**Micro servo for light model aircraft**

**Who and why**
- Builders of gliders and indoor aircraft, and of very small robots, need a position servo that fits a thin wing.
- It must be light, quick and cheap enough to buy four at a time.

**Performance at 6 V**
- Travel 60° each way from neutral.
- 857°/s without load.
- Stall torque 88 mN·m; rated torque 20 mN·m, or 0.2 kg on a 10 mm horn.
- At most 3 W at stall. A jammed surface must not cook the servo.

**Must fit**
- Frame cut-out 20.2 × 8.6 mm, with two screws at 23.9 mm centres through 2.0 mm holes.
- Horns with the 20-tooth, 3.6 mm spline, held by a self-tapping screw in a 1.2 mm hole.
- Receivers with three-way, 2.54 mm servo pins: 4.8 to 8.4 V, pulses of 900 to 2100 µs.

**Limits**
- Overall height 27 mm.
- Mass 5 g without the lead.

**Use and environment**
- −10 to 50 °C, solids of 1 mm and dripping water to IP42.
- Owners push and pull on the horn when they fit it, and tug the lead. Neither may load the electronics.

**Business**
- 200,000 a year.
- Factory cost at most 4 euros, lead included.
- We are a small-drives maker with a plastics shop, toolroom, CNC machining, sheet-metal work, gear cutting and electronics assembly. Suppliers provide motors, sensors, bearings, fasteners, castings, sintered parts, cables and printed film.

The designer's answer:

Sizes are in mm. X runs along the case from the lead's end, Y across it, and Z up the output shaft from the bottom face.

## What the wing and the horn ask

The cut-out fixes the body at 19.8 × 8.2, which leaves 0.2 all round. With walls of 0.5, no wheel can be much over 7.

The output sees 88 mN·m at stall. On a 10 mm horn that is 8.8 N sideways, near Z 25. The rated load, 0.2 kg at 10 mm, asks 19.6 mN·m.

## Fitting a 189:1 train into 20 mm

**1. Motor.** A bought coreless motor, 6 × 8, gives 0.85 mN·m at stall and 33,000 rpm free at 6 V. It stands upright at X 16.1, parallel to the output. Laid along the case it would need a crown gear.

**2. Five spur stages on shared axes.** The ratio is 33/10 × 46/11 × 27/10 × 18/8 × 18/8 = 189.
- Torque: 0.85 × 189 × 0.56 = 90 mN·m, taking 0.89 efficiency a stage.
- Speed: 857°/s is 143 rpm, so the motor turns at 27,000 rpm. That leaves 18% of its stall torque for drag.
- With each stage on its own axis in a row, the centres alone add up to 21.2, longer than the cut-out. So gears 2 and 4 share pin A at X 8.7, and gear 3 spins loose on the output axis at X 4.1. Motor to output then takes 12.0.
- Four equal stages would need 3.7:1 each. An 8-tooth pinion then wants a 30-tooth wheel, and within a diameter of 7 the module falls from 0.35 to about 0.22. On the same face width, root stress rises about 1.6 times, to 80 MPa with the centres opened by 0.05, past yield.

**3. Teeth.** The last mesh carries 88 / 3.19 = 27.6 N on a face of 4.15. The three loaded stages have 25° teeth with full-round roots. By a Lewis sum with one pair carrying, they reach 41 MPa at most at nominal centres, against acetal's yield of 65 to 70. With the centres opened by 0.05 they reach 50, which is about the yield at 50 °C. The faces are 1.25, 2.1 and 4.15 wide; 0.85, 1.45 and 2.85 would save 2.35 of height, but reach 72.

**4. Acetal, not brass.** The gears hold about 0.4 cm³, so brass would add some 3 g and break the 5 g limit. Moulding also serves the cost aim: it forms both toothed rims and the bore in one shot. The pin gates lie in pockets 0.35 deep, so their stubs stay below the face; only the motor pinion has no such pocket.

## Holding the output without loading the sensor

**5. Upper bearing.** A ball race of 4 × 7 × 2 would raise the boss by 1.1, which the height limit won't allow (26.6 + 1.1 = 27.7), and the cost aim speaks against it too. The 4.0 neck runs in a moulded PA6 ring with 0.12 of play. The last mesh pushes with 31 N at Z 19.0 and the horn with 8.8 N. Carried between the ring and the lower bush, they put about 19 + 11 = 30 N on the ring. Over 4.0 × 0.6 that is about 12 MPa.

**6. Lower bearing and feedback.** A 5 kΩ potentiometer under the deck reads the output directly, so gear play doesn't corrupt the reading. Its 1.2 brass shaft keys into the gear with two flats and also carries the gear's lower end. A separate bearing there would need more height.

**7. Push and pull.** The potentiometer's shaft floats 0.4 in all, and is set low to leave 0.35 for a pull. A push on the horn goes through gear 3 to a pad on the deck. A pull goes through the output's collar to the ring and the cover's roof. The output gear floats only 0.1, so at nominal sizes the case takes the load first.

**8. Stops.** A sector on the output gear meets a rib in the cover at ±78°, 18° past the commanded travel.

## Three case pieces around one deck

**9. Split.** The middle case carries every axis: motor, potentiometer and both gear pins. The top cover holds the pins' upper ends, and the bottom cover holds the board. A two-piece case would need a separate deck, one more joint between the axes.

**10. Material and shape.** The case is tinted polyamide; PA6 stands for a clear, easy-flowing grade. It fills 0.5 walls and bears grease, pressed pins and formed threads. Polycarbonate is steadier in damp air, but it can crack under grease and press strain. Walls draft by 0.6°, and all sizes hold as conditioned in room air. Lips 0.6 high locate both seams.

**11. Sunk deck.** The gear tray lies 1.65 below the upper seam, which gives the teeth their width within the height limit; without it the servo would be 26.6 + 1.65 = 28.3 high.

**12. Pins.** Stainless dowels, 1 × 12 and 0.6 × 6, are held at both ends. In the deck, a round mouth carries the load and three crush ribs below it grip the pin.

## Board, lead and heat

**13. Board.** The FR4 board tilts by 9°, high at the lead's end, where the cores bend away under it. Ledges carry it, and two fingers of the middle case keep it down.

**14. Strain relief.** As the four screws close the case, a tongue squeezes the 0.9 lead to 0.65 against a seat in the bottom cover. A tug should stop there, and no extra clamp is bought.

**15. Stall.** At 6 V and 0.5 A the motor alone takes 3 W, and the board's 0.03 W would break the limit. The controller gives the motor 6 V at most on any supply, and 5.94 V while the potentiometer shows that the output stands still. After about half a second of stall it falls back to a little over the rated torque. That takes less than 0.2 A, so under 0.5 W in the 12 Ω winding.

## Making it

- Moulded, ten pieces: three case pieces and the ring in PA6; output gear, four compound gears and motor pinion in acetal. At 200,000 a year the tools pay back.
- The gear bores and seats need the closest bands that moulding holds, so their steel is trimmed to mid-band after the first shots.
- Die-cut: PET label. Etched and reflowed: control board.
- Bought: motor, potentiometer, two dowels, four 1 × 15.5 screws, plug and contacts, lead and inner wires.

## Putting it together

1. Press both pins into the middle case.
2. Press the pinion on the motor. Glue in motor and potentiometer from below.
3. Drop on gears 2, 1, 3 and 4, and grease them.
4. Set the potentiometer to mid-track, hold its shaft from below, 0.05 above the low end of its float, and press on the output gear until it stands on gear 3.
5. Press the ring into the top cover and lower the cover.
6. The lead comes with its plug on. Pass its free end through the bottom cover's window and solder all eight wires. The inner wires have loops, so this is done outside the case.
7. Lay in the board, close the cover and drive the screws lightly.
8. Test travel, current and centring. Stick on the label.

For service, the label comes off first because it bridges the lower seam. The four screws then free both covers.

## Check against the brief

| Target | Verdict |
|---|---|
| Travel ±60° | Met mechanically; stops at ±78° |
| 857°/s | To be tested; 18% of motor torque left for drag |
| Stall 88 mN·m | Motor: 90 calculated, 89 at the stall voltage set below, to be tested. Teeth: 72/1.45 = 50 MPa at the worst tolerance, with centres opened by 0.05. Acetal yields near 50 MPa at 50 °C, so the width only just brings the teeth down to that yield. The gears need the stronger plastic named below, and a stall at 50 °C must be tested. The width takes 2.35 of the 2.7 of spare height, and bends pin A and the potentiometer's shaft more than narrow teeth would |
| Rated 20 mN·m, 0.2 kg at 10 mm | Met for the teeth, at most 50 × 20/88 = 11 MPa against a fatigue strength of roughly 20 to 30; wear to be tested |
| 3 W at stall | Met at the nominal 12 Ω: held to 5.94 V, the stalled motor takes 5.94²/12 = 2.94 W, and with the board's 0.03 W that makes 2.97 W. Missed below 11.9 Ω: at −10 °C the copper falls to about 10.6 Ω, which makes 3.4 W. The board must also limit the current, which it doesn't yet; to be tested across the spread of windings |
| Jam must not cook the servo | Not shown; the winding's temperature at 0.5 W in air of 50 °C has to be worked out and tested |
| Cut-out, mounting screws | Met; 0.12 clear beside the label; holes 2.0 at 23.9 |
| Spline and horn screw | Met: 20 teeth, 3.6; hole 1.2 |
| Supply, pulses, plug | Plug met; electronics to be tested |
| Height 27 | Met: 26.6 from screw heads to spline |
| Mass 5 g | Met: 4.5 g |
| −10 to 50 °C | To be tested |
| IP42 | To be tested; stepped seams, no gaskets |
| Push and pull kept off the sensor | To be tested; 0.1 gear float against 0.2 shaft float at nominal sizes, but stacked moulding bands can use up the difference at mid-float. Set low as in step 4, the shaft has 0.35 for a pull, against 0.1 + 0.23 with all bands; the 0.02 left must also cover the setting and the potentiometer's own float, so check both |
| Lead tug | To be tested |
| 4 euros | Not costed; moulded gears, plain ring and built-in lead clamp serve it |

Weak spots still open:
- A crash or a hot stall can strip the gears. For the stall, gears 2, 3 and 4 and the output gear need a plastic that yields higher at 50 °C, such as PEEK.
- With the motor held, the output has an estimated 4° of play. The brief sets no limit, so the buyer must be asked.
- Moulding bands can take up most of the running plays, so some servos may run rough. The current test must catch them.
- At stall with a horn, the potentiometer's shaft carries an estimated 270 MPa against a yield of 310, and pin A bears on the cover with about 40 MPa. Both need testing; if they give, the shaft must be of steel, and pin A longer in a deeper seat in the cover.
- Only 0.28 of plastic lies between the screw holes at the output end and the gear tray. Whether it fills must be worked out before the tool is cut.

design.py (build123d, millimetres) builds the pieces and their assembly, and ends with product, the parts list, where each made piece names the folder of its shop programs. Its other words: bodies: what moves as one, the first standing still; joins: how the copies of a body hold; joints: a tree, each at 0 in the pose drawn; couples: gears, screws, belts and cables; cables: drawn only; order: each copy with the way it comes from, and how far; show: about six seconds of the product at work; stands: false if it is held, hung or bolted down; mounted: what a wall, door or bench holds; yearly: how many are made in a year; spec: the ratings, loads, sizes and flows of such a product; drives: what moves each axis; tools: tool points with their payload; tolerances: datums, sizes and fits that matter, by piece. Part 1 of 2:

FILE: design.py
"""Micro servo, 4.5 g: coreless motor, five POM spur stages, potentiometer feedback, three-piece tinted case.

The servo's own frame: X along the case from the lead's end, Y across it, Z up the output shaft from the bottom face.
The case pieces are built in that frame, the board flat in its own, which is then tilted into it; gears and round pieces stand on their own origin.
"""

import math
from collections import namedtuple

from build123d import *


# Case, in tinted polyamide; its sizes hold as conditioned in room air
LENGTH, WIDTH = 19.8, 8.2
WALL = 0.5  # thin-wall moulding: gears of 7 run inside a case of 8.2
DRAFT = 0.6  # degrees
CORNER_R, EDGE_R, INSIDE_R, ROOT_R = 0.4, 0.3, 0.25, 0.15
LOWER_SEAM, DECK, TOP = 5.9, 13.1, 17.5
CEILING = TOP - WALL
BOSS_R, BOSS_TOP, NECK_HOLE = 4.05, 23.65, 4.3
GEAR_ROOM_R = 3.65  # about the output axis; it scallops the walls beside gear 3
MID_BOSS_R, MID_BOSS_TOP = 2.4, 21.65
CAP_R, CAP_A_HIGH, CAP_B_HIGH, CAP_EDGE_R = 1.05, 0.5, 0.4, 0.15
TAB_OUT, TAB_THICK, TAB_ARC_R, TAB_CORNER_R, TAB_EDGE_R = 3.9, 0.8, 5.8, 1.6, 0.15
MOUNT_HOLE, MOUNT_SPACING = 2.0, 23.9
RIB_X, RIB_Y, RIB_R = 11.2, 3.35, 0.5
DIMPLE_AT, DIMPLE_D, DIMPLE_PIP, DIMPLE_DEEP = (12.1, 2.6), 1.3, 0.5, 0.1
EJECTOR_OUT, EJECTOR_Y, EJECTOR_D, EJECTOR_DEEP = 0.75, 1.8, 1.3, 0.05
EJECTORS = [(-EJECTOR_OUT, EJECTOR_Y), (LENGTH + EJECTOR_OUT, -EJECTOR_Y)]
MIDDLE_WALL = 1.0
LIP_HIGH, LIP_THICK, LIP_PLAY, LIP_LEAD = 0.6, 0.4, 0.04, 0.1
LIP_SPANS = [(6.0, 6.8), (11.75, 17.7)]  # the deck's lips stand between the wheels, and between the cover's ribs and posts
TRAY_Z, TRAY_R, TRAY_TO, DECK_UNDER = 11.45, 3.1, 15.7, 10.8  # the deck is sunk, which gives the teeth their width
WEB, CORE_R = 0.9, 0.4
SEAT_LONG, GLUE_GAP = 2.6, 0.05  # the undrafted seats of motor and potentiometer, and their bond line

# Case screws: thread-forming pan head, 1 x 15.5; their thread is drawn as a plain shank
SCREW_D, SCREW_LONG, SCREW_POINT = 1.0, 15.5, 0.5
HEAD_D, HEAD_HIGH, CROSS = 1.9, 0.83, (1.1, 0.25, 0.5)
SCREW_IN, POST_R, FOOT_R, FOOT_TOP = 0.95, 0.85, 1.4, 1.0
SCREW_CLEAR, SCREW_PILOT, PILOT_TOP, PILOT_LEAD = 1.05, 0.8, 16.5, 0.12
NOTCH_R, NOTCH_DEEP = 1.05, 0.35
SCREWS = [(x, y) for x in (SCREW_IN, LENGTH - SCREW_IN) for y in (SCREW_IN - WIDTH / 2, WIDTH / 2 - SCREW_IN)]

# Gear train, 189:1, greased
# The three loaded stages have teeth of 25 degrees with full-round roots. At the stall torque of 88 mN m their roots carry
# 41 MPa at most (Lewis, one pair of teeth; up to 50 with the centres opened by 0.05), against POM's yield of 65 to 70, or near 50 at 50 degrees C; at the rated 20 they carry 9.
# Every mesh has a contact ratio of 1.24 or more, and keeps it over 1 with its centres opened by 0.07.
Stage = namedtuple("Stage", "module angle centres pinion pinion_d wheel wheel_d shift")  # tip diameters; the shift is the pinion's
STAGES = [
    Stage(0.15, 20, 3.225, 10, 1.92, 33, 5.15, 0.35),  # motor pinion to gear 1
    Stage(0.15, 20, 4.2, 11, 2.04, 46, 7.0, 0.15),  # gear 1 to gear 2
    Stage(0.25, 25, 4.6, 10, 3.04, 27, 7.08, 0.1),  # gear 2 to gear 3
    Stage(0.35, 25, 4.6, 8, 3.62, 18, 6.95, 0.2),  # gear 3 to gear 4
    Stage(0.35, 25, 4.6, 8, 3.62, 18, 6.95, 0.2),  # gear 4 to the output gear
]
BACKLASH, TIP_CLEAR = 0.04, 0.04
RATIOS = [stage.wheel / stage.pinion for stage in STAGES]
OUTPUT_X = 4.1
PIN_A_X = OUTPUT_X + STAGES[2].centres
PIN_B_X = PIN_A_X + STAGES[1].centres
MOTOR_X = PIN_B_X + STAGES[0].centres
FINE_BAND, MID_BAND, SEAT_BAND = 0.03, 0.04, 0.05  # plus or minus, as moulded: the smallest bores; the other bores and the gears' heights; the seats and the case's heights
RUN_PLAY, BORE_LEAD = 0.04, 0.08
GEAR_3_PLAY = 0.05  # its bore has the wider band
END_PLAY, WHEEL_GAP = 0.1, 0.25  # a floating gear meets its thrust face while its wheel is still 0.15 off the next one
THRUST_R, THRUST_HIGH, GEAR_4_FOOT = 0.95, 0.15, WHEEL_GAP  # plain bosses on gear 3's pinion and under gear 4
PEDESTAL = 0.4  # gear 2's gate passes this far over the deck
PEDESTAL_B_R = 0.6  # inside the roots of gear 1's pinion, so that gear 2's teeth pass beside it
PAD_R, PAD_CUT = 1.6, 0.6  # the deck's pad under gear 3 takes the push on the horn; it is cut back for gear 2
GEAR_1_WHEEL, GEAR_2_WHEEL, GEAR_3_WHEEL, GEAR_4_WHEEL, GEAR_4_PINION = 0.7, 0.95, 1.25, 2.1, 4.4
GEAR_1_Z = GEAR_2_Z = TRAY_Z + PEDESTAL
GEAR_1_PINION = GEAR_2_WHEEL + WHEEL_GAP
GEAR_3_Z = GEAR_2_Z + GEAR_2_WHEEL + WHEEL_GAP
GEAR_4_Z = GEAR_3_Z + GEAR_3_WHEEL + WHEEL_GAP
GATE_POCKET_D, GATE_POCKET_DEEP = 1.0, 0.35  # each pin gate tears off below its face
GATE_R, GEAR_1_GATE_R = 2.2, 1.4
PINION_Z, PINION_HUB_D, PINION_HUB, PINION_FACE, PINION_GRIP, PINION_RELIEF = 11.5, 2.3, 1.25, 1.35, 0.01, 0.01
MID_ROOM_R, MID_CEILING = 1.95, GEAR_4_Z + GEAR_4_WHEEL + GEAR_4_PINION + END_PLAY
KEEPER_R, KEEPER_Z = 0.85, GEAR_1_Z + GEAR_1_PINION + GEAR_1_WHEEL + END_PLAY

# Gear pins: ISO 2338 dowels (h8) of cold-drawn stainless steel, bought to length within 0.05, pressed to the floors of their seats in the deck; their tips slide into the cover
PIN_A_D, PIN_A_LONG, PIN_A_Z, PIN_A_LEAD = 1.0, 12, 9.85, 0.08
PIN_B_D, PIN_B_LONG, PIN_B_Z, PIN_B_LEAD = 0.6, 6, 10.95, 0.2
# The round mouth of each seat in the deck bears the pin's load. Three crush ribs below it centre and grip the pin, and take up the seat's scatter without straining its boss.
CRUSH_R, CRUSH_GRIP, CRUSH_SHARE = 0.12, 0.05, 0.6
PIN_PLAY, PIN_END_PLAY, PIN_BOSS_R = 0.03, 0.08, 1.3

# Output gear; the spline is the 20-tooth, 3.6 mm servo horn standard
OUTPUT_Z, OUTPUT_FACE = GEAR_4_Z + GEAR_4_WHEEL + WHEEL_GAP, 4.4
COLLAR_R, SECTOR_R, COLLAR_HIGH = 2.4, 3.45, 0.85
NECK_D, NECK_TOP = 4.0, 23.75
SPLINE_D, SPLINE_ROOT, SPLINE_TEETH, SPLINE_TOP, SPLINE_LEAD = 3.6, 3.25, 20, 26.15, 0.15
HORN_HOLE, HORN_HOLE_DEEP = 1.2, 3.6
TRAVEL, STOP_ANGLE = 60, 78  # degrees each way: commanded, and to the hard stop
STOP_WIDE, STOP_R, STOP_PLAY = 1.6, 2.6, 0.2  # the cover's stop rib
STOP_Z = OUTPUT_Z + OUTPUT_FACE + STOP_PLAY

# Output bearings: a plain nylon ring above, pressed into the cover, the potentiometer's bush below; the boss holds no ball race
RING_D, RING_GRIP, RING_PLAY, RING_LEAD = 7.0, 0.08, 0.12, 0.15  # as conditioned in room air; the bands take 0.08 of the play at worst, press, heat and damp 0.04
RING_FLAT = 3.1  # for its gate, on the side that the mesh leaves unloaded
RING_Z = OUTPUT_Z + OUTPUT_FACE + COLLAR_HIGH + END_PLAY
RING_HIGH = BOSS_TOP - WALL - RING_Z

MOTOR_D, MOTOR_LONG, MOTOR_EDGE, MOTOR_FIT = 6.0, 8.0, 0.4, 0.02
MOTOR_SHAFT_D, MOTOR_SHAFT_OUT, PINION_HOLE = 0.8, 5.3, 3.2
KNURL_D, KNURL_ROOT, KNURL_RIDGES = 0.84, 0.76, 10  # rolled into the shaft, under the pinion's hub
CAN_WALL, CAN_FRONT, CAN_BACK, MAGNET_D, MAGNET_LONG = 0.3, 0.6, 1.3, 4.3, 5.0
COIL_D, COIL_WALL, COIL_LONG, AIR_GAP = 5.2, 0.3, 5.6, 0.1
MOTOR_TAG_X, MOTOR_TAG_Y = 1.0, 1.8  # solder spots on the end cap

# Potentiometer, 5 kilohm, with a flat toward the lead's end that keys it in its pocket
POT_D, POT_HIGH, POT_FLAT, POT_EDGE, POT_WALL, POT_TRACK = 6.0, 3.0, 2.4, 0.3, 0.85, 220
BUSH_D, BUSH_PLAY, BUSH_FIT = 2.0, 0.02, 0.01
# Its shaft runs on round into the output gear, where the flats begin. It floats 0.2 each way on the wiper's spring,
# and neither its shoulder nor its tip meets the gear, so the case takes the push and the pull on the horn.
POT_SHAFT_D, POT_FLATS, FLATS_GRIP, POT_FLOAT = 1.2, 0.95, 0.04, 0.2
BORE_ROUND, BORE_DEEP = 1.0, 3.2
LUG, LUG_X, LUG_PITCH = (0.2, 0.6, 1.2), -1.2, 1.2
WIPER_D = 3.8

# Control board: it lies on sloping ledges, high at the lead's end, where the lead bends away under it
BOARD_Z, BOARD_TILT, BOARD_FROM, BOARD_TO = 2.8, 9, 1.95, 12.9
BOARD_THICK, BOARD_WIDE, BOARD_PLAY = 0.8, 6.9, 0.1
BOARD_SEAT = Pos(BOARD_FROM, 0, BOARD_Z) * Rot(0, BOARD_TILT, 0) * Pos(-BOARD_FROM, 0, 0)
HOLE_PITCH, WIRE_HOLE, LEAD_X = 1.1, 0.5, 2.9
LEAD_HOLES = [(LEAD_X, k * HOLE_PITCH) for k in (-1, 0, 1)]  # signal, supply, ground
MOTOR_HOLES = [(11.35 + k * HOLE_PITCH / 2, -2.5) for k in (-1, 1)]
POT_HOLES = [(7.9 + k * HOLE_PITCH, 2.5) for k in (-1, 0, 1)]  # ground, 3.3 V, wiper
FINGERS, FINGER_WIDE, FINGER_THICK = [(11.0, 1), (8.0, -1)], 1.4, 0.75  # place and side: each on the edge where no wire is
LEDGE_LONG, LEDGE_IN, END_STOP = 1.0, 0.6, 0.6

# Lead and inner wires
CORE_D, CORE_PITCH, WIRE_D = 0.9, 0.95, 0.4
# The lead bends from its holes to 45 degrees, toward a window across the bottom edge. There the case screws draw a tongue
# of the middle case down on it, and squeeze it from 0.9 to 0.65 against a seat in the bottom cover
CLAMP_GAP, TONGUE_WIDE, SEAT_TOP, SEAT_LAND, WINDOW_WIDE = 0.65, 3.0, 0.9, 0.15, 3.2
LEAD_OUT, LEAD_BEND_Z = 0.95, 1.15  # where it crosses the bottom face, and the height at which its bend ends
# The inner wires have loops, so that the board is soldered outside the case
LOOP_R, LOOP_PITCH, POT_LOOP_Z, MOTOR_LOOP_Z = 1.2, 0.7, 6.05, 6.5
BOW_Y, BOW_Z = 3.0, 1.3  # the motor's wires bow down over the floor
# The rest of the lead's 190 mm is wound into a hank behind the case
HANK_HEADING, HANK_TURNS, HANK_PITCH, HANK_R = -40, 3, 3.3, 2.8
HANK_X, HANK_Y, HANK_LOW, HANK_HIGH, PLUG_Y = 3.8, 12.3, 6.0, 17.0, 6.8

# Plug: three-way servo socket, 2.54 pitch, keyed by two bevels
PLUG, PLUG_KEY, PLUG_PITCH, PLUG_NOSE = (14.0, 7.9, 2.6), 0.7, 2.54, 1.0
CHANNEL, PIN_ENTRY, LATCH_AT, LATCH = 1.7, 1.0, 5.0, (2.5, 1.2)
CONTACT_LONG, CONTACT_BORE, LANCE_HIGH = 10.0, 1.2, 0.35

# Label: blank film across the lower seam
LABEL_LONG, LABEL_FROM, LABEL_TO, LABEL_THICK = 15.8, 3.7, 12.9, 0.08

BASE = (Align.CENTER, Align.CENTER, Align.MIN)


def level(z):
    return Plane.XY.offset(z)


def lean(high):
    """What the draft takes off a wall over that height."""
    return high * math.tan(math.radians(DRAFT))


def drafted(plan, high, edge=0.0):
    """A prism on the plan that narrows away from it by the draft, its far edge rounded; it hangs down if high is negative."""
    with BuildPart() as prism:
        extrude(plan, high, dir=(0, 0, 1))
        sides = prism.faces().filter_by(lambda face: abs(face.normal_at().Z) < 0.5)
        draft(sides, level(plan.bounding_box().min.Z), math.copysign(DRAFT, high))
        if edge:
            fillet(prism.edges().group_by(Axis.Z)[-1 if high > 0 else 0], edge)
    return prism.part


def top_edges(part):
    return part.faces().sort_by(Axis.Z)[-1].outer_wire().edges()


def outline(z, inset=0.0):
    """The case's plan."""
    with BuildSketch(level(z)) as plan:
        with Locations((LENGTH / 2, 0)):
            RectangleRounded(LENGTH - 2 * inset, WIDTH - 2 * inset, CORNER_R)
    return plan.sketch


def corners(radius):
    """The four corners of the plan, each rounded about its screw."""
    side = 2 * (SCREW_IN + radius)
    with BuildSketch() as plan:
        with Locations((LENGTH / 2, 0)), GridLocations(LENGTH, WIDTH, 2, 2):
            RectangleRounded(side, side, radius)
    return plan.sketch


def room(z, wall=WALL, post=POST_R):
    """The plan inside the walls and the screw posts."""
    with BuildSketch(level(z)) as plan:
        with Locations((LENGTH / 2, 0)):
            Rectangle(LENGTH - 2 * wall, WIDTH - 2 * wall)
        add(corners(post), mode=Mode.SUBTRACT)
        fillet(plan.vertices().filter_by(lambda v: min(v.X, LENGTH - v.X, WIDTH / 2 - abs(v.Y)) < wall + 0.001), INSIDE_R)
    return plan.sketch


def disc(x, z, radius):
    with BuildSketch(level(z)) as plan:
        with Locations((x, 0)):
            Circle(radius)
    return plan.sketch


def pot_plan(x, z, gap=0.0):
    """The potentiometer's round body with its flat."""
    with BuildSketch(level(z)) as plan:
        with Locations((x, 0)):
            Circle(POT_D / 2 + gap)
        with Locations((x - POT_FLAT - gap, 0)):
            Rectangle(POT_D, POT_D, align=(Align.MAX, Align.CENTER), mode=Mode.SUBTRACT)
    return plan.sketch


def flats(z, less=0.0):
    """The section of the potentiometer's shaft where it keys into the output gear."""
    with BuildSketch(level(z)) as plan:
        Circle((POT_SHAFT_D - less) / 2)
        Rectangle(2 * POT_SHAFT_D, POT_FLATS - less, mode=Mode.INTERSECT)
    return plan.sketch


def polar(radius, degrees):
    return radius * math.cos(math.radians(degrees)), radius * math.sin(math.radians(degrees))


def jaw_x(z, side):
    """Where a face of the lead's clamp lies at that height: side is -1 for the tongue's, 1 for the seat's."""
    return LEAD_OUT + z + side * CLAMP_GAP / math.sqrt(2)


def on_board(x, z):
    """Where a point of the board's own frame lies in the servo's, as X and Z."""
    point = (BOARD_SEAT * Pos(x, 0, z)).position
    return point.X, point.Z


def involute(angle):
    return math.tan(angle) - angle


def involute_teeth(z, stage, count, shift, tip, root, first):
    """A spur gear's plan; one arc, tangent to both flanks, forms each root. A tooth stands at the angle first."""
    alpha, step = math.radians(stage.angle), 360 / count
    base = stage.module * count / 2 * math.cos(alpha)

    def roll(radius):
        return math.acos(min(base / radius, 1))

    def half_tooth(radius):
        return math.degrees((math.pi / 2 + 2 * shift * math.tan(alpha)) / count + involute(alpha) - involute(roll(radius)))

    def arc_bottom(radius):
        gap = math.radians(step / 2 - half_tooth(radius))
        slope = roll(radius) + gap
        return radius * (math.cos(gap) - math.sin(gap) * (1 - math.sin(slope)) / math.cos(slope))

    foot = min((root + stage.module * k / 100 for k in range(100)), key=lambda radius: abs(arc_bottom(radius) - root))
    radii = [foot + (tip - foot) * k / 6 for k in range(7)]
    with BuildSketch(level(z)) as plan:
        with BuildLine():
            for at in (first + k * step for k in range(count)):
                rising, falling = ([polar(r, at + side * half_tooth(r)) for r in radii] for side in (-1, 1))
                Spline(rising)
                ThreePointArc(rising[-1], polar(tip, at), falling[-1])
                Spline(falling)
                ThreePointArc(falling[0], polar(root, at + step / 2), polar(foot, at + step - half_tooth(foot)))
        make_face()
    return plan.sketch


def pinion(number, z, toward):
    """That stage's pinion, with a tooth toward its wheel."""
    stage = STAGES[number]
    return involute_teeth(z, stage, stage.pinion, stage.shift, stage.pinion_d / 2, stage.centres - stage.wheel_d / 2 - TIP_CLEAR, toward)


def wheel(number, z, toward):
    """That stage's wheel, with a gap toward its pinion; its shift is what the centres and the backlash leave."""
    stage = STAGES[number]
    alpha, teeth = math.radians(stage.angle), stage.pinion + stage.wheel
    working = math.acos(stage.module * teeth / 2 * math.cos(alpha) / stage.centres)
    shift = ((involute(working) - involute(alpha)) * teeth - BACKLASH / stage.module) / (2 * math.tan(alpha)) - stage.shift
    return involute_teeth(z, stage, stage.wheel, shift, stage.wheel_d / 2, stage.centres - stage.pinion_d / 2 - TIP_CLEAR, toward + 180 / stage.wheel)


def gate_pocket(radius, z):
    """The plan of the pocket that a pin gate lies in."""
    with BuildSketch(level(z)) as plan:
        with Locations((0, -radius)):
            Circle(GATE_POCKET_D / 2)
    return plan.sketch


def rims(part, diameter):
    """The whole circles of that diameter."""
    return part.edges().filter_by(GeomType.CIRCLE).filter_by(lambda e: e.is_closed and abs(2 * e.radius - diameter) < 0.001)


def make_top_cover():
    seat = (RING_D - RING_GRIP) / 2
    with BuildPart() as cover:
        # Flange with both mounting tabs
        with BuildSketch(level(DECK), mode=Mode.PRIVATE) as tabs:
            with Locations((LENGTH / 2, 0)):
                SlotOverall(LENGTH + 2 * TAB_OUT, 2 * TAB_ARC_R)
                Rectangle(2 * LENGTH, WIDTH, mode=Mode.INTERSECT)
            fillet(tabs.vertices().filter_by(lambda v: abs(v.Y) > WIDTH / 4), TAB_CORNER_R)
        add(drafted(tabs.sketch, TAB_THICK, TAB_EDGE_R))
        # Gear housing
        add(drafted(outline(DECK), TOP - DECK, EDGE_R))
        # Bosses and caps over the gear axes
        add(drafted(disc(OUTPUT_X, CEILING, BOSS_R), BOSS_TOP - CEILING, EDGE_R))
        add(drafted(disc(PIN_A_X, TOP, MID_BOSS_R), MID_BOSS_TOP - TOP, EDGE_R))
        add(drafted(disc(PIN_A_X, MID_BOSS_TOP, CAP_R), CAP_A_HIGH, CAP_EDGE_R))
        add(drafted(disc(PIN_B_X, TOP, CAP_R), CAP_B_HIGH, CAP_EDGE_R))
        # Gear room, with a half-round rib on each side wall
        add(drafted(room(DECK), CEILING - DECK, ROOT_R), mode=Mode.SUBTRACT)
        add(drafted(disc(PIN_A_X, CEILING, MID_ROOM_R), MID_CEILING - CEILING, ROOT_R), mode=Mode.SUBTRACT)
        with Locations((RIB_X, RIB_Y, DECK), (RIB_X, -RIB_Y, DECK)):
            Cone(RIB_R - lean(CEILING - DECK), RIB_R, CEILING - DECK, align=BASE)
        # Room of the output gear, bearing seat and neck hole; the seat's lead-in lies beside the ring's chamfer, above the stop sector
        with BuildSketch(Plane.XZ):
            with Locations((OUTPUT_X, 0)):
                Polygon((0, DECK), (GEAR_ROOM_R, DECK), (GEAR_ROOM_R - lean(RING_Z - DECK), RING_Z), (seat, RING_Z + RING_LEAD),
                        (seat, RING_Z + RING_HIGH), (NECK_HOLE / 2, RING_Z + RING_HIGH), (NECK_HOLE / 2, BOSS_TOP), (0, BOSS_TOP), align=None)
        revolve(axis=Axis((OUTPUT_X, 0, 0), (0, 0, 1)), mode=Mode.SUBTRACT)
        # Stop rib
        with Locations((OUTPUT_X, STOP_R, STOP_Z)):
            Box(STOP_WIDE, GEAR_ROOM_R - STOP_R, RING_Z + RING_HIGH - STOP_Z, align=(Align.CENTER, Align.MIN, Align.MIN))
        # Sleeve that keeps gear 1 down, hollowed beside gear 4's wheel
        with BuildSketch(level(CEILING), mode=Mode.PRIVATE) as keeper:
            with Locations((PIN_B_X, 0)):
                Circle(KEEPER_R)
            with Locations((PIN_A_X, 0)):
                Circle(STAGES[3].wheel_d / 2 + END_PLAY, mode=Mode.SUBTRACT)
        add(drafted(keeper.sketch, KEEPER_Z - CEILING))
        # Seats of the pins' tips
        for x, d, mouth, tip, lead in ((PIN_A_X, PIN_A_D, MID_CEILING, PIN_A_Z + PIN_A_LONG, PIN_A_LEAD), (PIN_B_X, PIN_B_D, KEEPER_Z, PIN_B_Z + PIN_B_LONG, PIN_B_LEAD)):
            extrude(disc(x, mouth, (d + PIN_PLAY) / 2), tip + PIN_END_PLAY - mouth, mode=Mode.SUBTRACT)
            chamfer(rims(cover, d + PIN_PLAY).sort_by(Axis.Z)[0], lead)
        # Pilot holes of the case screws
        with Locations([(x, y, DECK) for x, y in SCREWS]):
            Cylinder(SCREW_PILOT / 2, PILOT_TOP - DECK, align=BASE, mode=Mode.SUBTRACT)
        chamfer(rims(cover, SCREW_PILOT).group_by(Axis.Z)[0], PILOT_LEAD)
        # Mounting holes, and the ejector marks under the tabs
        with Locations((LENGTH / 2, 0, DECK)), GridLocations(MOUNT_SPACING, 0, 2, 1):
            Cylinder(MOUNT_HOLE / 2, TAB_THICK, align=BASE, mode=Mode.SUBTRACT)
        with Locations([(x, y, DECK) for x, y in EJECTORS]):
            Cylinder(EJECTOR_D / 2, EJECTOR_DEEP, align=BASE, mode=Mode.SUBTRACT)
        # Round dimple on the top
        with BuildSketch(level(TOP)):
            with Locations(DIMPLE_AT):
                Circle(DIMPLE_D / 2)
                Circle(DIMPLE_PIP / 2, mode=Mode.SUBTRACT)
        extrude(amount=-DIMPLE_DEEP, mode=Mode.SUBTRACT)
    return cover.part


def make_middle_case():
    seat_z, mouth = DECK_UNDER - SEAT_LONG, LOWER_SEAM - LIP_HIGH
    lip_y, lip_from = WIDTH / 2 - WALL - LIP_PLAY, SCREW_IN + POST_R + INSIDE_R + LIP_PLAY
    with BuildPart() as case:
        add(drafted(outline(LOWER_SEAM), DECK - LOWER_SEAM))
        # Lips that set the top cover on the deck
        with BuildSketch(level(DECK)):
            for start, end in LIP_SPANS:
                with Locations(((start + end) / 2, 0)), GridLocations(0, 2 * lip_y - LIP_THICK, 1, 2):
                    Rectangle(end - start, LIP_THICK)
            with Locations((LENGTH - WALL - LIP_PLAY, 0)):
                Rectangle(LIP_THICK, WIDTH - 2 * lip_from, align=(Align.MAX, Align.CENTER))
        extrude(amount=LIP_HIGH)
        chamfer(case.edges().group_by(Axis.Z)[-1], LIP_LEAD)
        # Tray that the lowest gears run in
        with BuildSketch(level(DECK), mode=Mode.PRIVATE) as tray:
            with Locations(((OUTPUT_X + TRAY_TO) / 2, 0)):
                SlotCenterToCenter(TRAY_TO - OUTPUT_X, 2 * TRAY_R)
            with Locations((OUTPUT_X, 0), (PIN_A_X, 0)):
                Circle(GEAR_ROOM_R)
            fillet(tray.vertices().filter_by(lambda v: OUTPUT_X < v.X < PIN_B_X and abs(abs(v.Y) - TRAY_R) < 0.001), CORE_R)
        add(drafted(tray.sketch, TRAY_Z - DECK, ROOT_R), mode=Mode.SUBTRACT)
        # Spigot that sets the bottom cover; it ends where the motor comes up to the wall
        with BuildSketch(level(LOWER_SEAM)):
            add(room(0, WALL + LIP_PLAY, POST_R + LIP_PLAY))
            with Locations((LENGTH - lip_from - LIP_THICK, 0)):
                Rectangle(LENGTH, WIDTH, align=(Align.MIN, Align.CENTER), mode=Mode.SUBTRACT)
        extrude(amount=-LIP_HIGH)
        chamfer(case.edges().group_by(Axis.Z)[0], LIP_LEAD)
        # Room for the wires, up to the motor's sleeve
        with BuildSketch(level(mouth), mode=Mode.PRIVATE) as wire_room:
            add(room(0, MIDDLE_WALL, POST_R + LIP_THICK))
            with Locations((MOTOR_X, 0)):
                Circle(MOTOR_D / 2 + WEB, mode=Mode.SUBTRACT)
                Rectangle(LENGTH, WIDTH, align=(Align.MIN, Align.CENTER), mode=Mode.SUBTRACT)
            fillet(wire_room.vertices().group_by(Axis.X)[-1], CORE_R)
        add(drafted(wire_room.sketch, DECK_UNDER - mouth, ROOT_R), mode=Mode.SUBTRACT)
        # Potentiometer's block and its keyed pocket
        with Locations((WALL, 0, seat_z)):
            Box(PIN_A_X - PIN_BOSS_R + WEB / 2 - WALL, WIDTH - 2 * WALL, SEAT_LONG, align=(Align.MIN, Align.CENTER, Align.MIN))
        extrude(pot_plan(OUTPUT_X, seat_z, GLUE_GAP), SEAT_LONG, mode=Mode.SUBTRACT)
        # Boss under pin A, tied to that block
        extrude(disc(PIN_A_X, DECK_UNDER, PIN_BOSS_R), PIN_A_Z - WALL - DECK_UNDER)
        # Rib along the potentiometer's flat; it runs on as the tongue that clamps the lead
        back, front = WALL + LIP_PLAY + LIP_LEAD / 2, OUTPUT_X - POT_FLAT - GLUE_GAP
        with BuildSketch(level(seat_z), mode=Mode.PRIVATE) as tongue:
            with Locations((back - lean(seat_z - mouth), 0)):
                Rectangle(front - back + lean(seat_z - mouth), TONGUE_WIDE + 2 * lean(seat_z - WALL), align=(Align.MIN, Align.CENTER))
        add(drafted(tongue.sketch, WALL - seat_z))
        # Two ribs that run on as fingers and keep the board down
        with BuildSketch(level(DECK_UNDER), mode=Mode.PRIVATE) as fingers:
            with Locations([(x, side * (lip_y - LIP_PLAY / 2 - FINGER_THICK / 2)) for x, side in FINGERS]):
                Rectangle(FINGER_WIDE, FINGER_THICK)
        add([drafted(finger, WALL - DECK_UNDER) for finger in fingers.sketch.faces()])
        # The tongue's tip slopes with the lead, and the fingers' tips with the board
        with BuildSketch(Plane.XZ):
            high, low = (on_board(x, BOARD_THICK + BOARD_PLAY) for x in (OUTPUT_X, BOARD_TO))
            Polygon((jaw_x(0, -1), 0), (low[0], 0), low, high, (jaw_x(BOARD_Z, -1), BOARD_Z), align=None)
        extrude(amount=WIDTH / 2, both=True, mode=Mode.SUBTRACT)
        # Motor's bore: a seat that centres it, a wider length for the glue, and the hole that its pinion passes
        seat, guide, corner = (MOTOR_D + MOTOR_FIT) / 2, MOTOR_D / 2 + GLUE_GAP, 0.6 * MOTOR_EDGE
        with BuildSketch(Plane.XZ):
            with Locations((MOTOR_X, 0)):
                Polygon((0, mouth), (guide + lean(seat_z - mouth), mouth), (guide, seat_z - corner), (seat, seat_z), (seat, DECK_UNDER - corner), (seat - corner, DECK_UNDER),
                        (PINION_HOLE / 2, DECK_UNDER), (PINION_HOLE / 2, TRAY_Z), (0, TRAY_Z), align=None)
        revolve(axis=Axis((MOTOR_X, 0, 0), (0, 0, 1)), mode=Mode.SUBTRACT)
        # Thrust pad of gear 3, and the hole of the potentiometer's bush
        with BuildSketch(level(TRAY_Z)):
            with Locations((OUTPUT_X, 0)):
                Circle(PAD_R)
            with Locations((OUTPUT_X + PAD_CUT, 0)):
                Rectangle(PAD_R, 2 * PAD_R, align=(Align.MIN, Align.CENTER), mode=Mode.SUBTRACT)
        extrude(amount=GEAR_3_Z - TRAY_Z)
        extrude(disc(OUTPUT_X, DECK_UNDER, (BUSH_D + BUSH_FIT) / 2), GEAR_3_Z - DECK_UNDER, mode=Mode.SUBTRACT)
        # Thrust pedestals and seats of the gear pins, with their crush ribs
        for x, d, z, pedestal in ((PIN_A_X, PIN_A_D, PIN_A_Z, THRUST_R), (PIN_B_X, PIN_B_D, PIN_B_Z, PEDESTAL_B_R)):
            extrude(disc(x, TRAY_Z, pedestal), PEDESTAL)
            extrude(disc(x, z, (d + PIN_PLAY) / 2), TRAY_Z + PEDESTAL - z, mode=Mode.SUBTRACT)
            chamfer(rims(case, d + PIN_PLAY).sort_by(Axis.Z)[-1], BORE_LEAD)
            with Locations((x, 0, z)), PolarLocations((d - CRUSH_GRIP) / 2 + CRUSH_R, 3):
                Cylinder(CRUSH_R, CRUSH_SHARE * (TRAY_Z + PEDESTAL - z), align=BASE)
        # Screw holes
        with Locations([(x, y, LOWER_SEAM) for x, y in SCREWS]):
            Cone(SCREW_CLEAR / 2 + lean(DECK - LOWER_SEAM), SCREW_CLEAR / 2, DECK - LOWER_SEAM, align=BASE, mode=Mode.SUBTRACT)
    return case.part


def make_bottom_cover():
    with BuildPart() as cup:
        add(drafted(outline(LOWER_SEAM), -LOWER_SEAM, EDGE_R))
        add(drafted(room(LOWER_SEAM), WALL - LOWER_SEAM, ROOT_R), mode=Mode.SUBTRACT)
        # Feet of the screw posts
        with BuildSketch(level(WALL)):
            add(corners(FOOT_R))
            with Locations((LENGTH / 2, 0)):
                Rectangle(LENGTH - WALL * 2, WIDTH - WALL * 2, mode=Mode.INTERSECT)
        extrude(amount=FOOT_TOP - WALL)
        # Sloping ledges of the board, and the stops at its low end
        stop, stop_top = on_board(BOARD_TO + BOARD_PLAY, BOARD_THICK)
        high = [on_board(x, 0) for x in (SCREW_IN + WALL, BOARD_FROM + LEDGE_LONG)]
        low = [on_board(x, 0) for x in (BOARD_TO - LEDGE_LONG, BOARD_TO + BOARD_PLAY)]
        for side in (-1, 1):
            with BuildSketch(Plane.XZ.offset(side * (WIDTH / 2 - WALL - LEDGE_IN / 2))):
                Polygon((high[1][0], WALL), high[1], high[0], (high[0][0], WALL), align=None)
                Polygon((stop + END_STOP, WALL), (stop + END_STOP, stop_top), (stop, stop_top), low[1], low[0], (low[0][0], WALL), align=None)
            extrude(amount=LEDGE_IN / 2, both=True)
        # Steps for the screw heads, and the screws' holes
        extrude(corners(NOTCH_R), NOTCH_DEEP, mode=Mode.SUBTRACT)
        with Locations(SCREWS):
            Cone(SCREW_CLEAR / 2, SCREW_CLEAR / 2 + lean(LOWER_SEAM), LOWER_SEAM, align=BASE, mode=Mode.SUBTRACT)
        # Window across the end edge; its far side rises as the seat of the lead's clamp
        with Locations((jaw_x(WALL, 1), 0, WALL)):
            Box(LEDGE_LONG, WINDOW_WIDE, SEAT_TOP - WALL, align=(Align.MIN, Align.CENTER, Align.MIN))
        with BuildSketch(Plane.XZ):
            Polygon((0, 0), (jaw_x(SEAT_LAND, 1), 0), (jaw_x(SEAT_LAND, 1), SEAT_LAND), (jaw_x(SEAT_TOP, 1), SEAT_TOP),
                    (WALL + ROOT_R + LIP_LEAD, SEAT_TOP), (WALL, WALL), (0, WALL), align=None)
        extrude(amount=WINDOW_WIDE / 2, both=True, mode=Mode.SUBTRACT)
    return cup.part


def compound_gear(lower, lower_high, upper, upper_high, shaft, pocket, boss=0.0, foot=0.0, play=RUN_PLAY):
    """Two toothed plans, one on the other, with a running bore; pocket is the plan of the gate's, boss and foot are thrust bosses on top and below."""
    top = lower_high + upper_high
    with BuildPart() as gear:
        extrude(lower, lower_high, dir=(0, 0, 1))
        extrude(upper, upper_high, dir=(0, 0, 1))
        if boss:
            extrude(disc(0, top, THRUST_R), boss)
        if foot:
            extrude(disc(0, 0, THRUST_R), -foot)
        extrude(pocket, GATE_POCKET_DEEP, mode=Mode.SUBTRACT)
        extrude(disc(0, -foot, (shaft + play) / 2), foot + top + boss, mode=Mode.SUBTRACT)
        chamfer(rims(gear, shaft + play).sort_by(Axis.Z)[0], BORE_LEAD)
    return gear.part


def make_gear_1():
    pocket = gate_pocket(GEAR_1_GATE_R, GEAR_1_PINION + GEAR_1_WHEEL - GATE_POCKET_DEEP)
    return compound_gear(pinion(1, 0, 180), GEAR_1_PINION, wheel(0, GEAR_1_PINION, 0), GEAR_1_WHEEL, PIN_B_D, pocket)


def make_gear_2():
    face = GEAR_4_Z - GEAR_4_FOOT - GEAR_2_Z - GEAR_2_WHEEL
    return compound_gear(wheel(1, 0, 0), GEAR_2_WHEEL, pinion(2, GEAR_2_WHEEL, 180), face, PIN_A_D, gate_pocket(GATE_R, 0))


def make_gear_3():
    face = OUTPUT_Z - GEAR_3_Z - GEAR_3_WHEEL - THRUST_HIGH
    return compound_gear(wheel(2, 0, 0), GEAR_3_WHEEL, pinion(3, GEAR_3_WHEEL, 0), face, POT_SHAFT_D, gate_pocket(GATE_R, 0), boss=THRUST_HIGH, play=GEAR_3_PLAY)


def make_gear_4():
    return compound_gear(wheel(3, 0, 180), GEAR_4_WHEEL, pinion(4, GEAR_4_WHEEL, 180), GEAR_4_PINION, PIN_A_D, gate_pocket(GATE_R, 0), foot=GEAR_4_FOOT)


def make_motor_pinion():
    """Only the thick hub grips the shaft's knurl; the bore is relieved under the teeth."""
    with BuildPart() as gear:
        Cylinder(PINION_HUB_D / 2, PINION_HUB, align=BASE)
        extrude(pinion(0, PINION_HUB, 180), PINION_FACE, dir=(0, 0, 1))
        Cylinder((MOTOR_SHAFT_D - PINION_GRIP) / 2, PINION_HUB, align=BASE, mode=Mode.SUBTRACT)
        extrude(disc(0, PINION_HUB, (MOTOR_SHAFT_D + PINION_RELIEF) / 2), PINION_FACE, mode=Mode.SUBTRACT)
        chamfer(rims(gear, MOTOR_SHAFT_D - PINION_GRIP).sort_by(Axis.Z)[0], BORE_LEAD)
    return gear.part


def make_output_gear():
    neck, top, step = NECK_TOP - OUTPUT_Z, SPLINE_TOP - OUTPUT_Z, 360 / SPLINE_TEETH
    with BuildPart() as gear:
        extrude(wheel(4, 0, 0), OUTPUT_FACE, dir=(0, 0, 1))
        # Thrust collar with the stop sector; its gap is what the cover's rib sweeps
        with BuildSketch(level(OUTPUT_FACE)):
            Circle(SECTOR_R)
            face = [Vector(STOP_WIDE / 2, y).rotate(Axis.Z, -STOP_ANGLE) for y in (0, WIDTH)]
            gap = [(face[0].X, face[0].Y), (face[1].X, face[1].Y), (0, WIDTH), (-face[1].X, face[1].Y), (-face[0].X, face[0].Y)]
            Polygon(*gap, align=None, mode=Mode.SUBTRACT)
            Circle(COLLAR_R)
        extrude(amount=COLLAR_HIGH)
        Cylinder(NECK_D / 2, neck, align=BASE)
        chamfer(top_edges(gear), SPLINE_LEAD)
        # Spline, bevelled at its end
        with BuildSketch(level(neck)):
            tooth = ((SPLINE_ROOT, -0.4), (SPLINE_D, -0.1), (SPLINE_D, 0.1), (SPLINE_ROOT, 0.4))  # diameter, share of a pitch
            Polygon(*[polar(d / 2, (k + share) * step) for k in range(SPLINE_TEETH) for d, share in tooth], align=None)
        extrude(amount=top - neck)
        with BuildSketch(Plane.XZ):
            Polygon((SPLINE_D / 2 - SPLINE_LEAD, top), (SPLINE_D / 2 + SPLINE_LEAD, top - 2 * SPLINE_LEAD), (SPLINE_D / 2 + SPLINE_LEAD, top), align=None)
        revolve(axis=Axis.Z, mode=Mode.SUBTRACT)
        # Hole for the horn's screw, and the keyed bore for the potentiometer's shaft
        with Locations((0, 0, top - HORN_HOLE_DEEP)):
            Cylinder(HORN_HOLE / 2, HORN_HOLE_DEEP, align=BASE, mode=Mode.SUBTRACT)
        Cylinder((POT_SHAFT_D - FLATS_GRIP) / 2, BORE_ROUND, align=BASE, mode=Mode.SUBTRACT)
        extrude(flats(BORE_ROUND, FLATS_GRIP), BORE_DEEP - BORE_ROUND, mode=Mode.SUBTRACT)
        chamfer(rims(gear, POT_SHAFT_D - FLATS_GRIP).sort_by(Axis.Z)[0], BORE_LEAD)
        extrude(gate_pocket(GATE_R, 0), GATE_POCKET_DEEP, mode=Mode.SUBTRACT)
    return gear.part


def make_bearing_ring():
    with BuildPart() as ring:
        with BuildSketch():
            Circle(RING_D / 2)
            Circle((NECK_D + RING_PLAY) / 2, mode=Mode.SUBTRACT)
            # Notch that passes the cover's rib
            with Locations((0, STOP_R - STOP_PLAY / 2)):
                Rectangle(STOP_WIDE + 2 * STOP_PLAY, RING_D, align=(Align.CENTER, Align.MIN), mode=Mode.SUBTRACT)
        extrude(amount=RING_HIGH)
        chamfer(ring.edges().group_by(Axis.Z)[0] + ring.edges().group_by(Axis.Z)[-1], RING_LEAD)
        # Flat that keeps the gate off the seat
        split(bisect_by=Plane.YZ.offset(RING_FLAT), keep=Keep.BOTTOM)
    return ring.part


def make_control_board():
    with BuildPart() as board:
        with Locations((BOARD_FROM, 0)):
            Box(BOARD_TO - BOARD_FROM, BOARD_WIDE, BOARD_THICK, align=(Align.MIN, Align.CENTER, Align.MIN))
        with Locations(LEAD_HOLES + MOTOR_HOLES + POT_HOLES):
            Cylinder(WIRE_HOLE / 2, BOARD_THICK, align=BASE, mode=Mode.SUBTRACT)
    return board.part


def make_label():
    with BuildPart() as label:
        Box(LABEL_LONG, LABEL_TO - LABEL_FROM, LABEL_THICK, align=BASE)
    return label.part


# Bought parts. Brushes, commutator, track and wiper are left out of them


def make_motor():
    """Can, magnet and end cap; the front face is at z = 0."""
    r, bore, back = MOTOR_D / 2, (MOTOR_SHAFT_D + BUSH_PLAY) / 2, CAN_BACK - MOTOR_LONG
    with BuildPart() as motor:
        with Locations((0, 0, -MOTOR_LONG)):
            Cylinder(r, MOTOR_LONG, align=BASE)
        fillet(motor.edges().filter_by(GeomType.CIRCLE), MOTOR_EDGE)
        with BuildSketch(Plane.XZ):
            Polygon((0, 0), (bore, 0), (bore, -CAN_FRONT - MAGNET_LONG), (MAGNET_D / 2, -CAN_FRONT - MAGNET_LONG), (MAGNET_D / 2, -CAN_FRONT), (r - CAN_WALL, -CAN_FRONT),
                    (r - CAN_WALL, back), (bore, back), (bore, back - CAN_FRONT), (0, back - CAN_FRONT), align=None)
        revolve(axis=Axis.Z, mode=Mode.SUBTRACT)
    return motor.part


def make_motor_rotor():
    """Knurled shaft and bell-shaped winding."""
    bell = -CAN_FRONT - MAGNET_LONG - AIR_GAP
    foot = CAN_BACK - MOTOR_LONG - CAN_FRONT
    rim = -CAN_FRONT - 2 * AIR_GAP
    with BuildPart() as rotor:
        with BuildSketch(Plane.XZ):
            Polygon((0, MOTOR_SHAFT_OUT), (0, foot), (MOTOR_SHAFT_D / 2, foot), (MOTOR_SHAFT_D / 2, rim - COIL_LONG), (COIL_D / 2, rim - COIL_LONG), (COIL_D / 2, rim),
                    (COIL_D / 2 - COIL_WALL, rim), (COIL_D / 2 - COIL_WALL, bell), (MOTOR_SHAFT_D / 2, bell), (MOTOR_SHAFT_D / 2, MOTOR_SHAFT_OUT), align=None)
        revolve(axis=Axis.Z)
        chamfer(top_edges(rotor), BORE_LEAD)
        with BuildSketch(level(PINION_Z - DECK_UNDER)):
            ridge = ((KNURL_D, 0), (KNURL_ROOT, 0.5))  # diameter, share of a pitch
            Polygon(*[polar(d / 2, (k + share) * 360 / KNURL_RIDGES) for k in range(KNURL_RIDGES) for d, share in ridge], align=None)
        extrude(amount=PINION_HUB)
    return rotor.part


def make_potentiometer():
    """Body, bush and three solder lugs; the front face is at z = 0. The bush ends below the deck's pad."""
    with BuildPart() as pot:
        extrude(pot_plan(0, -POT_HIGH), POT_HIGH)
        chamfer(top_edges(pot), POT_EDGE)
        Cylinder(BUSH_D / 2, GEAR_3_Z - THRUST_HIGH - DECK_UNDER, align=BASE)
        chamfer(top_edges(pot), POT_EDGE / 2)
        with Locations((0, 0, POT_WALL - POT_HIGH)):
            Cylinder(WIPER_D / 2 + AIR_GAP, POT_HIGH - 2 * POT_WALL, align=BASE, mode=Mode.SUBTRACT)
        Cylinder((POT_SHAFT_D + BUSH_PLAY) / 2, 2 * POT_HIGH, mode=Mode.SUBTRACT)
        with Locations((LUG_X, 0, -POT_HIGH)), GridLocations(0, LUG_PITCH, 1, 3):
            Box(*LUG, align=(Align.CENTER, Align.CENTER, Align.MAX))
    return pot.part


def make_potentiometer_shaft():
    """Shaft with the wiper's carrier and two flats."""
    foot, shoulder = POT_FLOAT - POT_HIGH, OUTPUT_Z + BORE_ROUND - POT_FLOAT - DECK_UNDER
    with BuildPart() as shaft:
        extrude(disc(0, foot, POT_SHAFT_D / 2), shoulder - foot)
        extrude(disc(0, -POT_HIGH / 2, WIPER_D / 2), POT_HIGH / 2 - POT_WALL - POT_FLOAT, both=True)
        extrude(flats(shoulder), BORE_DEEP - BORE_ROUND)
        chamfer(top_edges(shaft), BORE_LEAD)
    return shaft.part


def dowel(d, long):
    with BuildPart() as pin:
        Cylinder(d / 2, long, align=BASE)
        chamfer(pin.edges().filter_by(GeomType.CIRCLE), d / 10)
    return pin.part


def make_gear_pin_a():
    return dowel(PIN_A_D, PIN_A_LONG)


def make_gear_pin_b():
    return dowel(PIN_B_D, PIN_B_LONG)


def make_case_screw():
    span, slot, deep = CROSS
    with BuildPart() as screw:
        Cylinder(HEAD_D / 2, HEAD_HIGH, align=BASE)
        fillet(top_edges(screw), HEAD_HIGH / 2)
        extrude(disc(0, 0, SCREW_D / 2), -SCREW_LONG)
        chamfer(screw.edges().group_by(Axis.Z)[0], SCREW_POINT, 0.4 * SCREW_D, reference=screw.faces().filter_by(GeomType.CYLINDER).sort_by(Axis.Z)[0])
        with Locations((0, 0, HEAD_HIGH - deep)):
            Box(span, slot, deep, align=BASE, mode=Mode.SUBTRACT)
            Box(slot, span, deep, align=BASE, mode=Mode.SUBTRACT)
    return screw.part


def make_plug():
    """The lead enters at x = 0."""
    long, wide, high = PLUG
    with BuildPart() as plug:
        Box(long, wide, high, align=(Align.MIN, Align.CENTER, Align.MIN))
        chamfer(plug.edges().filter_by(Axis.X).group_by(Axis.Z)[0], PLUG_KEY)
        with Locations((0, 0, high / 2)), GridLocations(0, PLUG_PITCH, 1, 3):
            Box(long - PLUG_NOSE, CHANNEL, CHANNEL, align=(Align.MIN, Align.CENTER, Align.CENTER), mode=Mode.SUBTRACT)
            Box(long, PIN_ENTRY, PIN_ENTRY, align=(Align.MIN, Align.CENTER, Align.CENTER), mode=Mode.SUBTRACT)
            with Locations((long - LATCH_AT, 0)):
                Box(*LATCH, high, align=BASE, mode=Mode.SUBTRACT)
    return plug.part


def make_plug_contact():
    """Crimp socket for a pin of 0.64 square, in the plug's frame; its lance stands in the plug's window. Crimp wings and spring are left off"""
    long, _, high = PLUG
    with BuildPart() as contact:
        with Locations((long - PLUG_NOSE, 0, high / 2)):
            Box(CONTACT_LONG, CHANNEL, CHANNEL, align=(Align.MAX, Align.CENTER, Align.CENTER))
            Box(CONTACT_LONG, CONTACT_BORE, CONTACT_BORE, align=(Align.MAX, Align.CENTER, Align.CENTER), mode=Mode.SUBTRACT)
        with Locations((long - LATCH_AT, 0, (high + CHANNEL) / 2)):
            Box(*LATCH, LANCE_HIGH, align=BASE)
    return contact.part

POSE = Plane((0, 0, LENGTH + TAB_OUT), x_dir=(0, 0, -1), z_dir=(0, -1, 0)).location
BOARD_PLACE = POSE * BOARD_SEAT
HANK = Rot(0, 0, HANK_HEADING)
PLUG_PLACE = HANK * Plane((HANK_X - HANK_R + PLUG[2] / 2, PLUG_Y, HANK_LOW), x_dir=(0, 0, 1), z_dir=(-1, 0, 0)).location
LABEL_PLACE = POSE * Pos(LENGTH / 2, -WIDTH / 2, LOWER_SEAM) * Rot(90 - DRAFT, 0, 0) * Pos(0, (LABEL_FROM + LABEL_TO) / 2 - LOWER_SEAM, 0)

if __name__ == "__main__":
    screw, contact = make_case_screw(), make_plug_contact()
    assembly = Compound(children=[
        POSE * make_middle_case(),  # Middle case-1
        POSE * make_top_cover(),  # Top cover-1
        POSE * make_bottom_cover(),  # Bottom cover-1
        POSE * Pos(OUTPUT_X, 0, OUTPUT_Z) * make_output_gear(),  # Output gear-1
        POSE * Pos(OUTPUT_X, 0, RING_Z) * make_bearing_ring(),  # Bearing ring-1
        POSE * Pos(PIN_A_X, 0, GEAR_4_Z) * make_gear_4(),  # Gear 4-1
        POSE * Pos(OUTPUT_X, 0, GEAR_3_Z) * make_gear_3(),  # Gear 3-1
        POSE * Pos(PIN_A_X, 0, GEAR_2_Z) * make_gear_2(),  # Gear 2-1
        POSE * Pos(PIN_B_X, 0, GEAR_1_Z) * make_gear_1(),  # Gear 1-1
        POSE * Pos(MOTOR_X, 0, PINION_Z) * make_motor_pinion(),  # Motor pinion-1
        POSE * Pos(PIN_A_X, 0, PIN_A_Z) * make_gear_pin_a(),  # Gear pin A-1
        POSE * Pos(PIN_B_X, 0, PIN_B_Z) * make_gear_pin_b(),  # Gear pin B-1
        POSE * Pos(MOTOR_X, 0, DECK_UNDER) * make_motor(),  # Motor-1
        POSE * Pos(MOTOR_X, 0, DECK_UNDER) * make_motor_rotor(),  # Motor rotor-1
        POSE * Pos(OUTPUT_X, 0, DECK_UNDER) * make_potentiometer(),  # Potentiometer-1
        POSE * Pos(OUTPUT_X, 0, DECK_UNDER) * make_potentiometer_shaft(),  # Potentiometer shaft-1
        BOARD_PLACE * make_control_board(),  # Control board-1
        *[POSE * Location((x, y, NOTCH_DEEP), (180, 0, 0)) * screw for x, y in SCREWS],  # Case screw
        LABEL_PLACE * make_label(),  # Label-1
        PLUG_PLACE * make_plug(),  # Plug-1
        *[PLUG_PLACE * Pos(0, k * PLUG_PITCH, 0) * contact for k in (-1, 0, 1)],  # Plug contact
    ])


def at(x, y, z, place=POSE):
    """A point of the servo's frame, in the product's."""
    return [round(v, 3) for v in (place * Pos(x, y, z)).position]


def way(x, y, z, place=POSE):
    """A direction of the servo's frame, in the product's."""
    return [round(v, 3) for v in (Location((0, 0, 0), place.orientation) * Pos(Vector(x, y, z).normalized())).position]


UP, DOWN = way(0, 0, 1), way(0, 0, -1)
BOARD_UP, BOARD_DOWN = way(0, 0, 1, BOARD_PLACE), way(0, 0, -1, BOARD_PLACE)


def hinge(name, x, z, **more):
    return {"name": name, "type": "hinge", "on": "case", "moves": name, "at": at(x, 0, z), "axis": UP, **more}


def wire(d, finish, *stations):
    return {"d": d, "finish": finish, "through": [["case", point, direction] for point, direction in stations]}


def lead_core(k, finish):
    """One core of the flat lead, from its hole in the board, through the clamp and the hank into its contact."""
    x, y = LEAD_HOLES[k + 1]
    side, slant = k * CORE_PITCH, way(-1, 0, -1)
    left, right, first = HANK_X - HANK_R, HANK_X + HANK_R, HANK_Y + HANK_TURNS * HANK_PITCH
    stations = [(at(x, y, 0, BOARD_PLACE), BOARD_DOWN), *[(at(LEAD_OUT + z, side, z), slant) for z in (LEAD_BEND_Z, SEAT_LAND)],
                (at(-1.7, side + 0.1, -2.7), way(-0.58, 0.1, -0.81))]

    def add(x, y, z, *heading):
        stations.append((at(x, y, z, HANK), way(*heading, HANK)))

    add(-3.8 + side, 7.5, 26.15, 0, 1, -0.17)
    add(-3.8 + side, first - 6.5, 25.0 - side / 3, 0, 1, -0.2)
    add(0.2, first - 1.2 - side, 21.6, 1, 0, -0.6)
    for turn in range(HANK_TURNS + 1):
        last = turn == HANK_TURNS
        y = (PLUG_Y if last else first - (turn + 0.5) * HANK_PITCH) - side
        add(right, y + HANK_PITCH * (1.3 if last else 1 / 8), HANK_HIGH, 0, -0.3 if last else -0.1, -1)
        add(right, y, HANK_LOW, 0, -0.05, -1)
        if last:
            y = PLUG_Y - k * PLUG_PITCH
            add(HANK_X, (y + PLUG_Y - side) / 2, HANK_LOW - HANK_R, -1, -k / 3, 0)
            add(left, y, HANK_LOW, 0, 0, 1)
            add(left, y, HANK_LOW + PLUG[0] - PLUG_NOSE - CONTACT_LONG, 0, 0, 1)
        else:
            add(HANK_X, y - HANK_PITCH / 8, HANK_LOW - HANK_R, -1, -0.1, 0)
            add(left, y - HANK_PITCH / 4, HANK_LOW, 0, -0.1, 1)
            add(left, y - HANK_PITCH / 2, HANK_HIGH, 0, -0.1, 1)
            add(HANK_X, y - HANK_PITCH * 0.7, HANK_HIGH + HANK_R, 1, -0.1, 0)
    return wire(CORE_D, finish, *stations)


def motor_wire(k, finish):
    """Up from the board in an arch, down past its end, and in a bow over the floor to the motor's tag on that side."""
    x, y = MOTOR_HOLES[k < 0]
    arch, tag = x - LOOP_PITCH * (1 - k) / 4, DECK_UNDER - MOTOR_LONG - WIRE_D / 2
    side = y + LOOP_R * (3 + k)
    return wire(WIRE_D, finish, (at(x, y, BOARD_THICK, BOARD_PLACE), BOARD_UP), (at(arch, y, MOTOR_LOOP_Z), UP),
                (at(arch, (y + side) / 2, MOTOR_LOOP_Z + (side - y) / 2), way(0, 1, 0)), (at(arch, side, MOTOR_LOOP_Z), DOWN),
                (at(BOARD_TO + WIRE_D / 2, k * (BOW_Y - WIRE_D), tag), way(1, k / 4, -1.4)), (at(MOTOR_X - LOOP_R, k * BOW_Y, BOW_Z), way(1, 0, 0)),
                (at(MOTOR_X + MOTOR_TAG_X, k * MOTOR_TAG_Y, tag), way(0.3, -k, 1.2)))


def pot_wire(lug, hole, finish):
    """Down from its lug, along over the board, up into an arch and down to its hole; the three arches stand side by side."""
    x, y = POT_HOLES[hole]
    start, rise, low = OUTPUT_X + LUG_X, y - 2 * LOOP_R + (lug - 1) * LOOP_PITCH, POT_LOOP_Z - LOOP_R
    return wire(WIRE_D, finish, (at(start, lug * LUG_PITCH, DECK_UNDER - POT_HIGH - LUG[2]), DOWN),
                (at(x - LOOP_R, rise, low), way(1, 0, 0)), (at(x, rise, POT_LOOP_Z), UP), (at(x, (y + rise) / 2, POT_LOOP_Z + (y - rise) / 2), way(0, 1, 0)),
                (at(x, y, POT_LOOP_Z), DOWN), (at(x, y, BOARD_THICK, BOARD_PLACE), BOARD_DOWN))


def close_fit(x, z, band=FINE_BAND, **place):
    """A bore or journal of the gear train; its steel is trimmed to the middle of the band after the first shots."""
    return {"at": [x, 0, z], "size": [-band, band], **place}


def thrust_face(x, z, band=MID_BAND):
    return {"at": [x, 0, z], "place": band}


SMOKE_BLUE, WHITE = "#38637f clear plastic", "#f1f1ea plastic"
MOTOR = "coreless DC motor 6 x 8, knurled shaft, 6 V, 0.5 A and 0.85 mN m at stall, 33000 rpm"
POT = f"servo potentiometer 5 kOhm linear, {POT_TRACK} degrees, 6 mm, brass shaft {POT_SHAFT_D} with flats"
SOCKET = "servo plug, 3-way 2.54 mm (JR), with crimp contacts, 3 A"

product = {
    "name": "Micro servo 4.5 g",
    "yearly": 200000,
    "pieces": {
        "Top cover": {"folder": "top_cover", "material": "PA6", "finish": SMOKE_BLUE},
        "Middle case": {"folder": "middle_case", "material": "PA6", "finish": SMOKE_BLUE},
        "Bottom cover": {"folder": "bottom_cover", "material": "PA6", "finish": SMOKE_BLUE},
        "Output gear": {"folder": "output_gear", "material": "acetal (POM)", "finish": WHITE},
        "Gear 4": {"folder": "gear_4", "material": "acetal (POM)", "finish": WHITE},
        "Gear 3": {"folder": "gear_3", "material": "acetal (POM)", "finish": WHITE},
        "Gear 2": {"folder": "gear_2", "material": "acetal (POM)", "finish": WHITE},
        "Gear 1": {"folder": "gear_1", "material": "acetal (POM)", "finish": WHITE},
        "Motor pinion": {"folder": "motor_pinion", "material": "acetal (POM)", "finish": WHITE},
        "Bearing ring": {"folder": "bearing_ring", "material": "PA6", "finish": WHITE},
        "Control board": {"folder": "control_board", "material": "FR4", "finish": "green plastic"},
        "Label": {"folder": "label", "material": "PET", "finish": "black plastic"},
        "Motor": {"bought": MOTOR, "material": "steel", "finish": "nickel", "grams": 1.3},
        "Motor rotor": {"bought": MOTOR, "material": "steel", "finish": "steel", "grams": 0.2},
        "Potentiometer": {"bought": POT, "material": "PBT-GF30", "finish": "black plastic", "grams": 0.25},
        "Potentiometer shaft": {"bought": POT, "material": "brass C360", "finish": "brass", "grams": 0.16},
        "Gear pin A": {"bought": f"ISO2338 {PIN_A_D:g}x{PIN_A_LONG}", "material": "stainless steel 304"},
        "Gear pin B": {"bought": f"ISO2338 {PIN_B_D:g}x{PIN_B_LONG}", "material": "stainless steel 304"},
        "Case screw": {"bought": f"TAPPING {SCREW_D:g}x{SCREW_LONG}", "finish": "nickel"},
        "Plug": {"bought": SOCKET, "material": "PA6", "finish": "black plastic", "grams": 0.18},
        "Plug contact": {"bought": SOCKET, "material": "phosphor bronze", "finish": "gold", "grams": 0.04},
    },
    "bodies": {
        "case": ["Middle case-1"],
        "output": ["Output gear-1", "Potentiometer shaft-1"],
        "gear 4": ["Gear 4-1"],
        "gear 3": ["Gear 3-1"],
        "gear 2": ["Gear 2-1"],
        "gear 1": ["Gear 1-1"],
        "rotor": ["Motor rotor-1", "Motor pinion-1"],
    },
    "joins": [
        ["Motor-1", "Middle case-1", "glue"],
        ["Potentiometer-1", "Middle case-1", "glue"],
        ["Gear pin A-1", "Middle case-1", "press"],
        ["Gear pin B-1", "Middle case-1", "press"],
        ["Bearing ring-1", "Top cover-1", "press"],
        ["Motor pinion-1", "Motor rotor-1", "press"],
        ["Output gear-1", "Potentiometer shaft-1", "press"],
        ["Label-1", "Middle case-1", "glue"],  # it bends over the seam and sticks to the bottom cover too
    ],
    "joints": [
        hinge("output", OUTPUT_X, RING_Z, range=[-TRAVEL, TRAVEL]),
        hinge("gear 4", PIN_A_X, GEAR_4_Z),
        hinge("gear 3", OUTPUT_X, GEAR_3_Z),
        hinge("gear 2", PIN_A_X, GEAR_2_Z),
        hinge("gear 1", PIN_B_X, GEAR_1_Z),
        hinge("rotor", MOTOR_X, DECK_UNDER),
    ],
    "couples": [
        {"follows": "gear 4", "drive": "output", "ratio": -RATIOS[4], "between": ["Gear 4-1", "Output gear-1"]},
        {"follows": "gear 3", "drive": "gear 4", "ratio": -RATIOS[3], "between": ["Gear 3-1", "Gear 4-1"]},
        {"follows": "gear 2", "drive": "gear 3", "ratio": -RATIOS[2], "between": ["Gear 2-1", "Gear 3-1"]},
        {"follows": "gear 1", "drive": "gear 2", "ratio": -RATIOS[1], "between": ["Gear 1-1", "Gear 2-1"]},
        {"follows": "rotor", "drive": "gear 1", "ratio": -RATIOS[0], "between": ["Motor pinion-1", "Gear 1-1"]},
    ],
    "drives": [{"joint": "output", "by": ["Motor-1", "Motor rotor-1"], "rated": 0.02, "peak": 0.088, "speed": 857, "brake": False}],
    # The rated load is 0.2 kg on a horn of 10 mm, which asks 19.6 mN m. No horn is fitted, so the tool point is the spline's end
    "tools": [{"on": "Output gear-1", "at": at(OUTPUT_X, 0, SPLINE_TOP), "payload_kg": 0.2}],
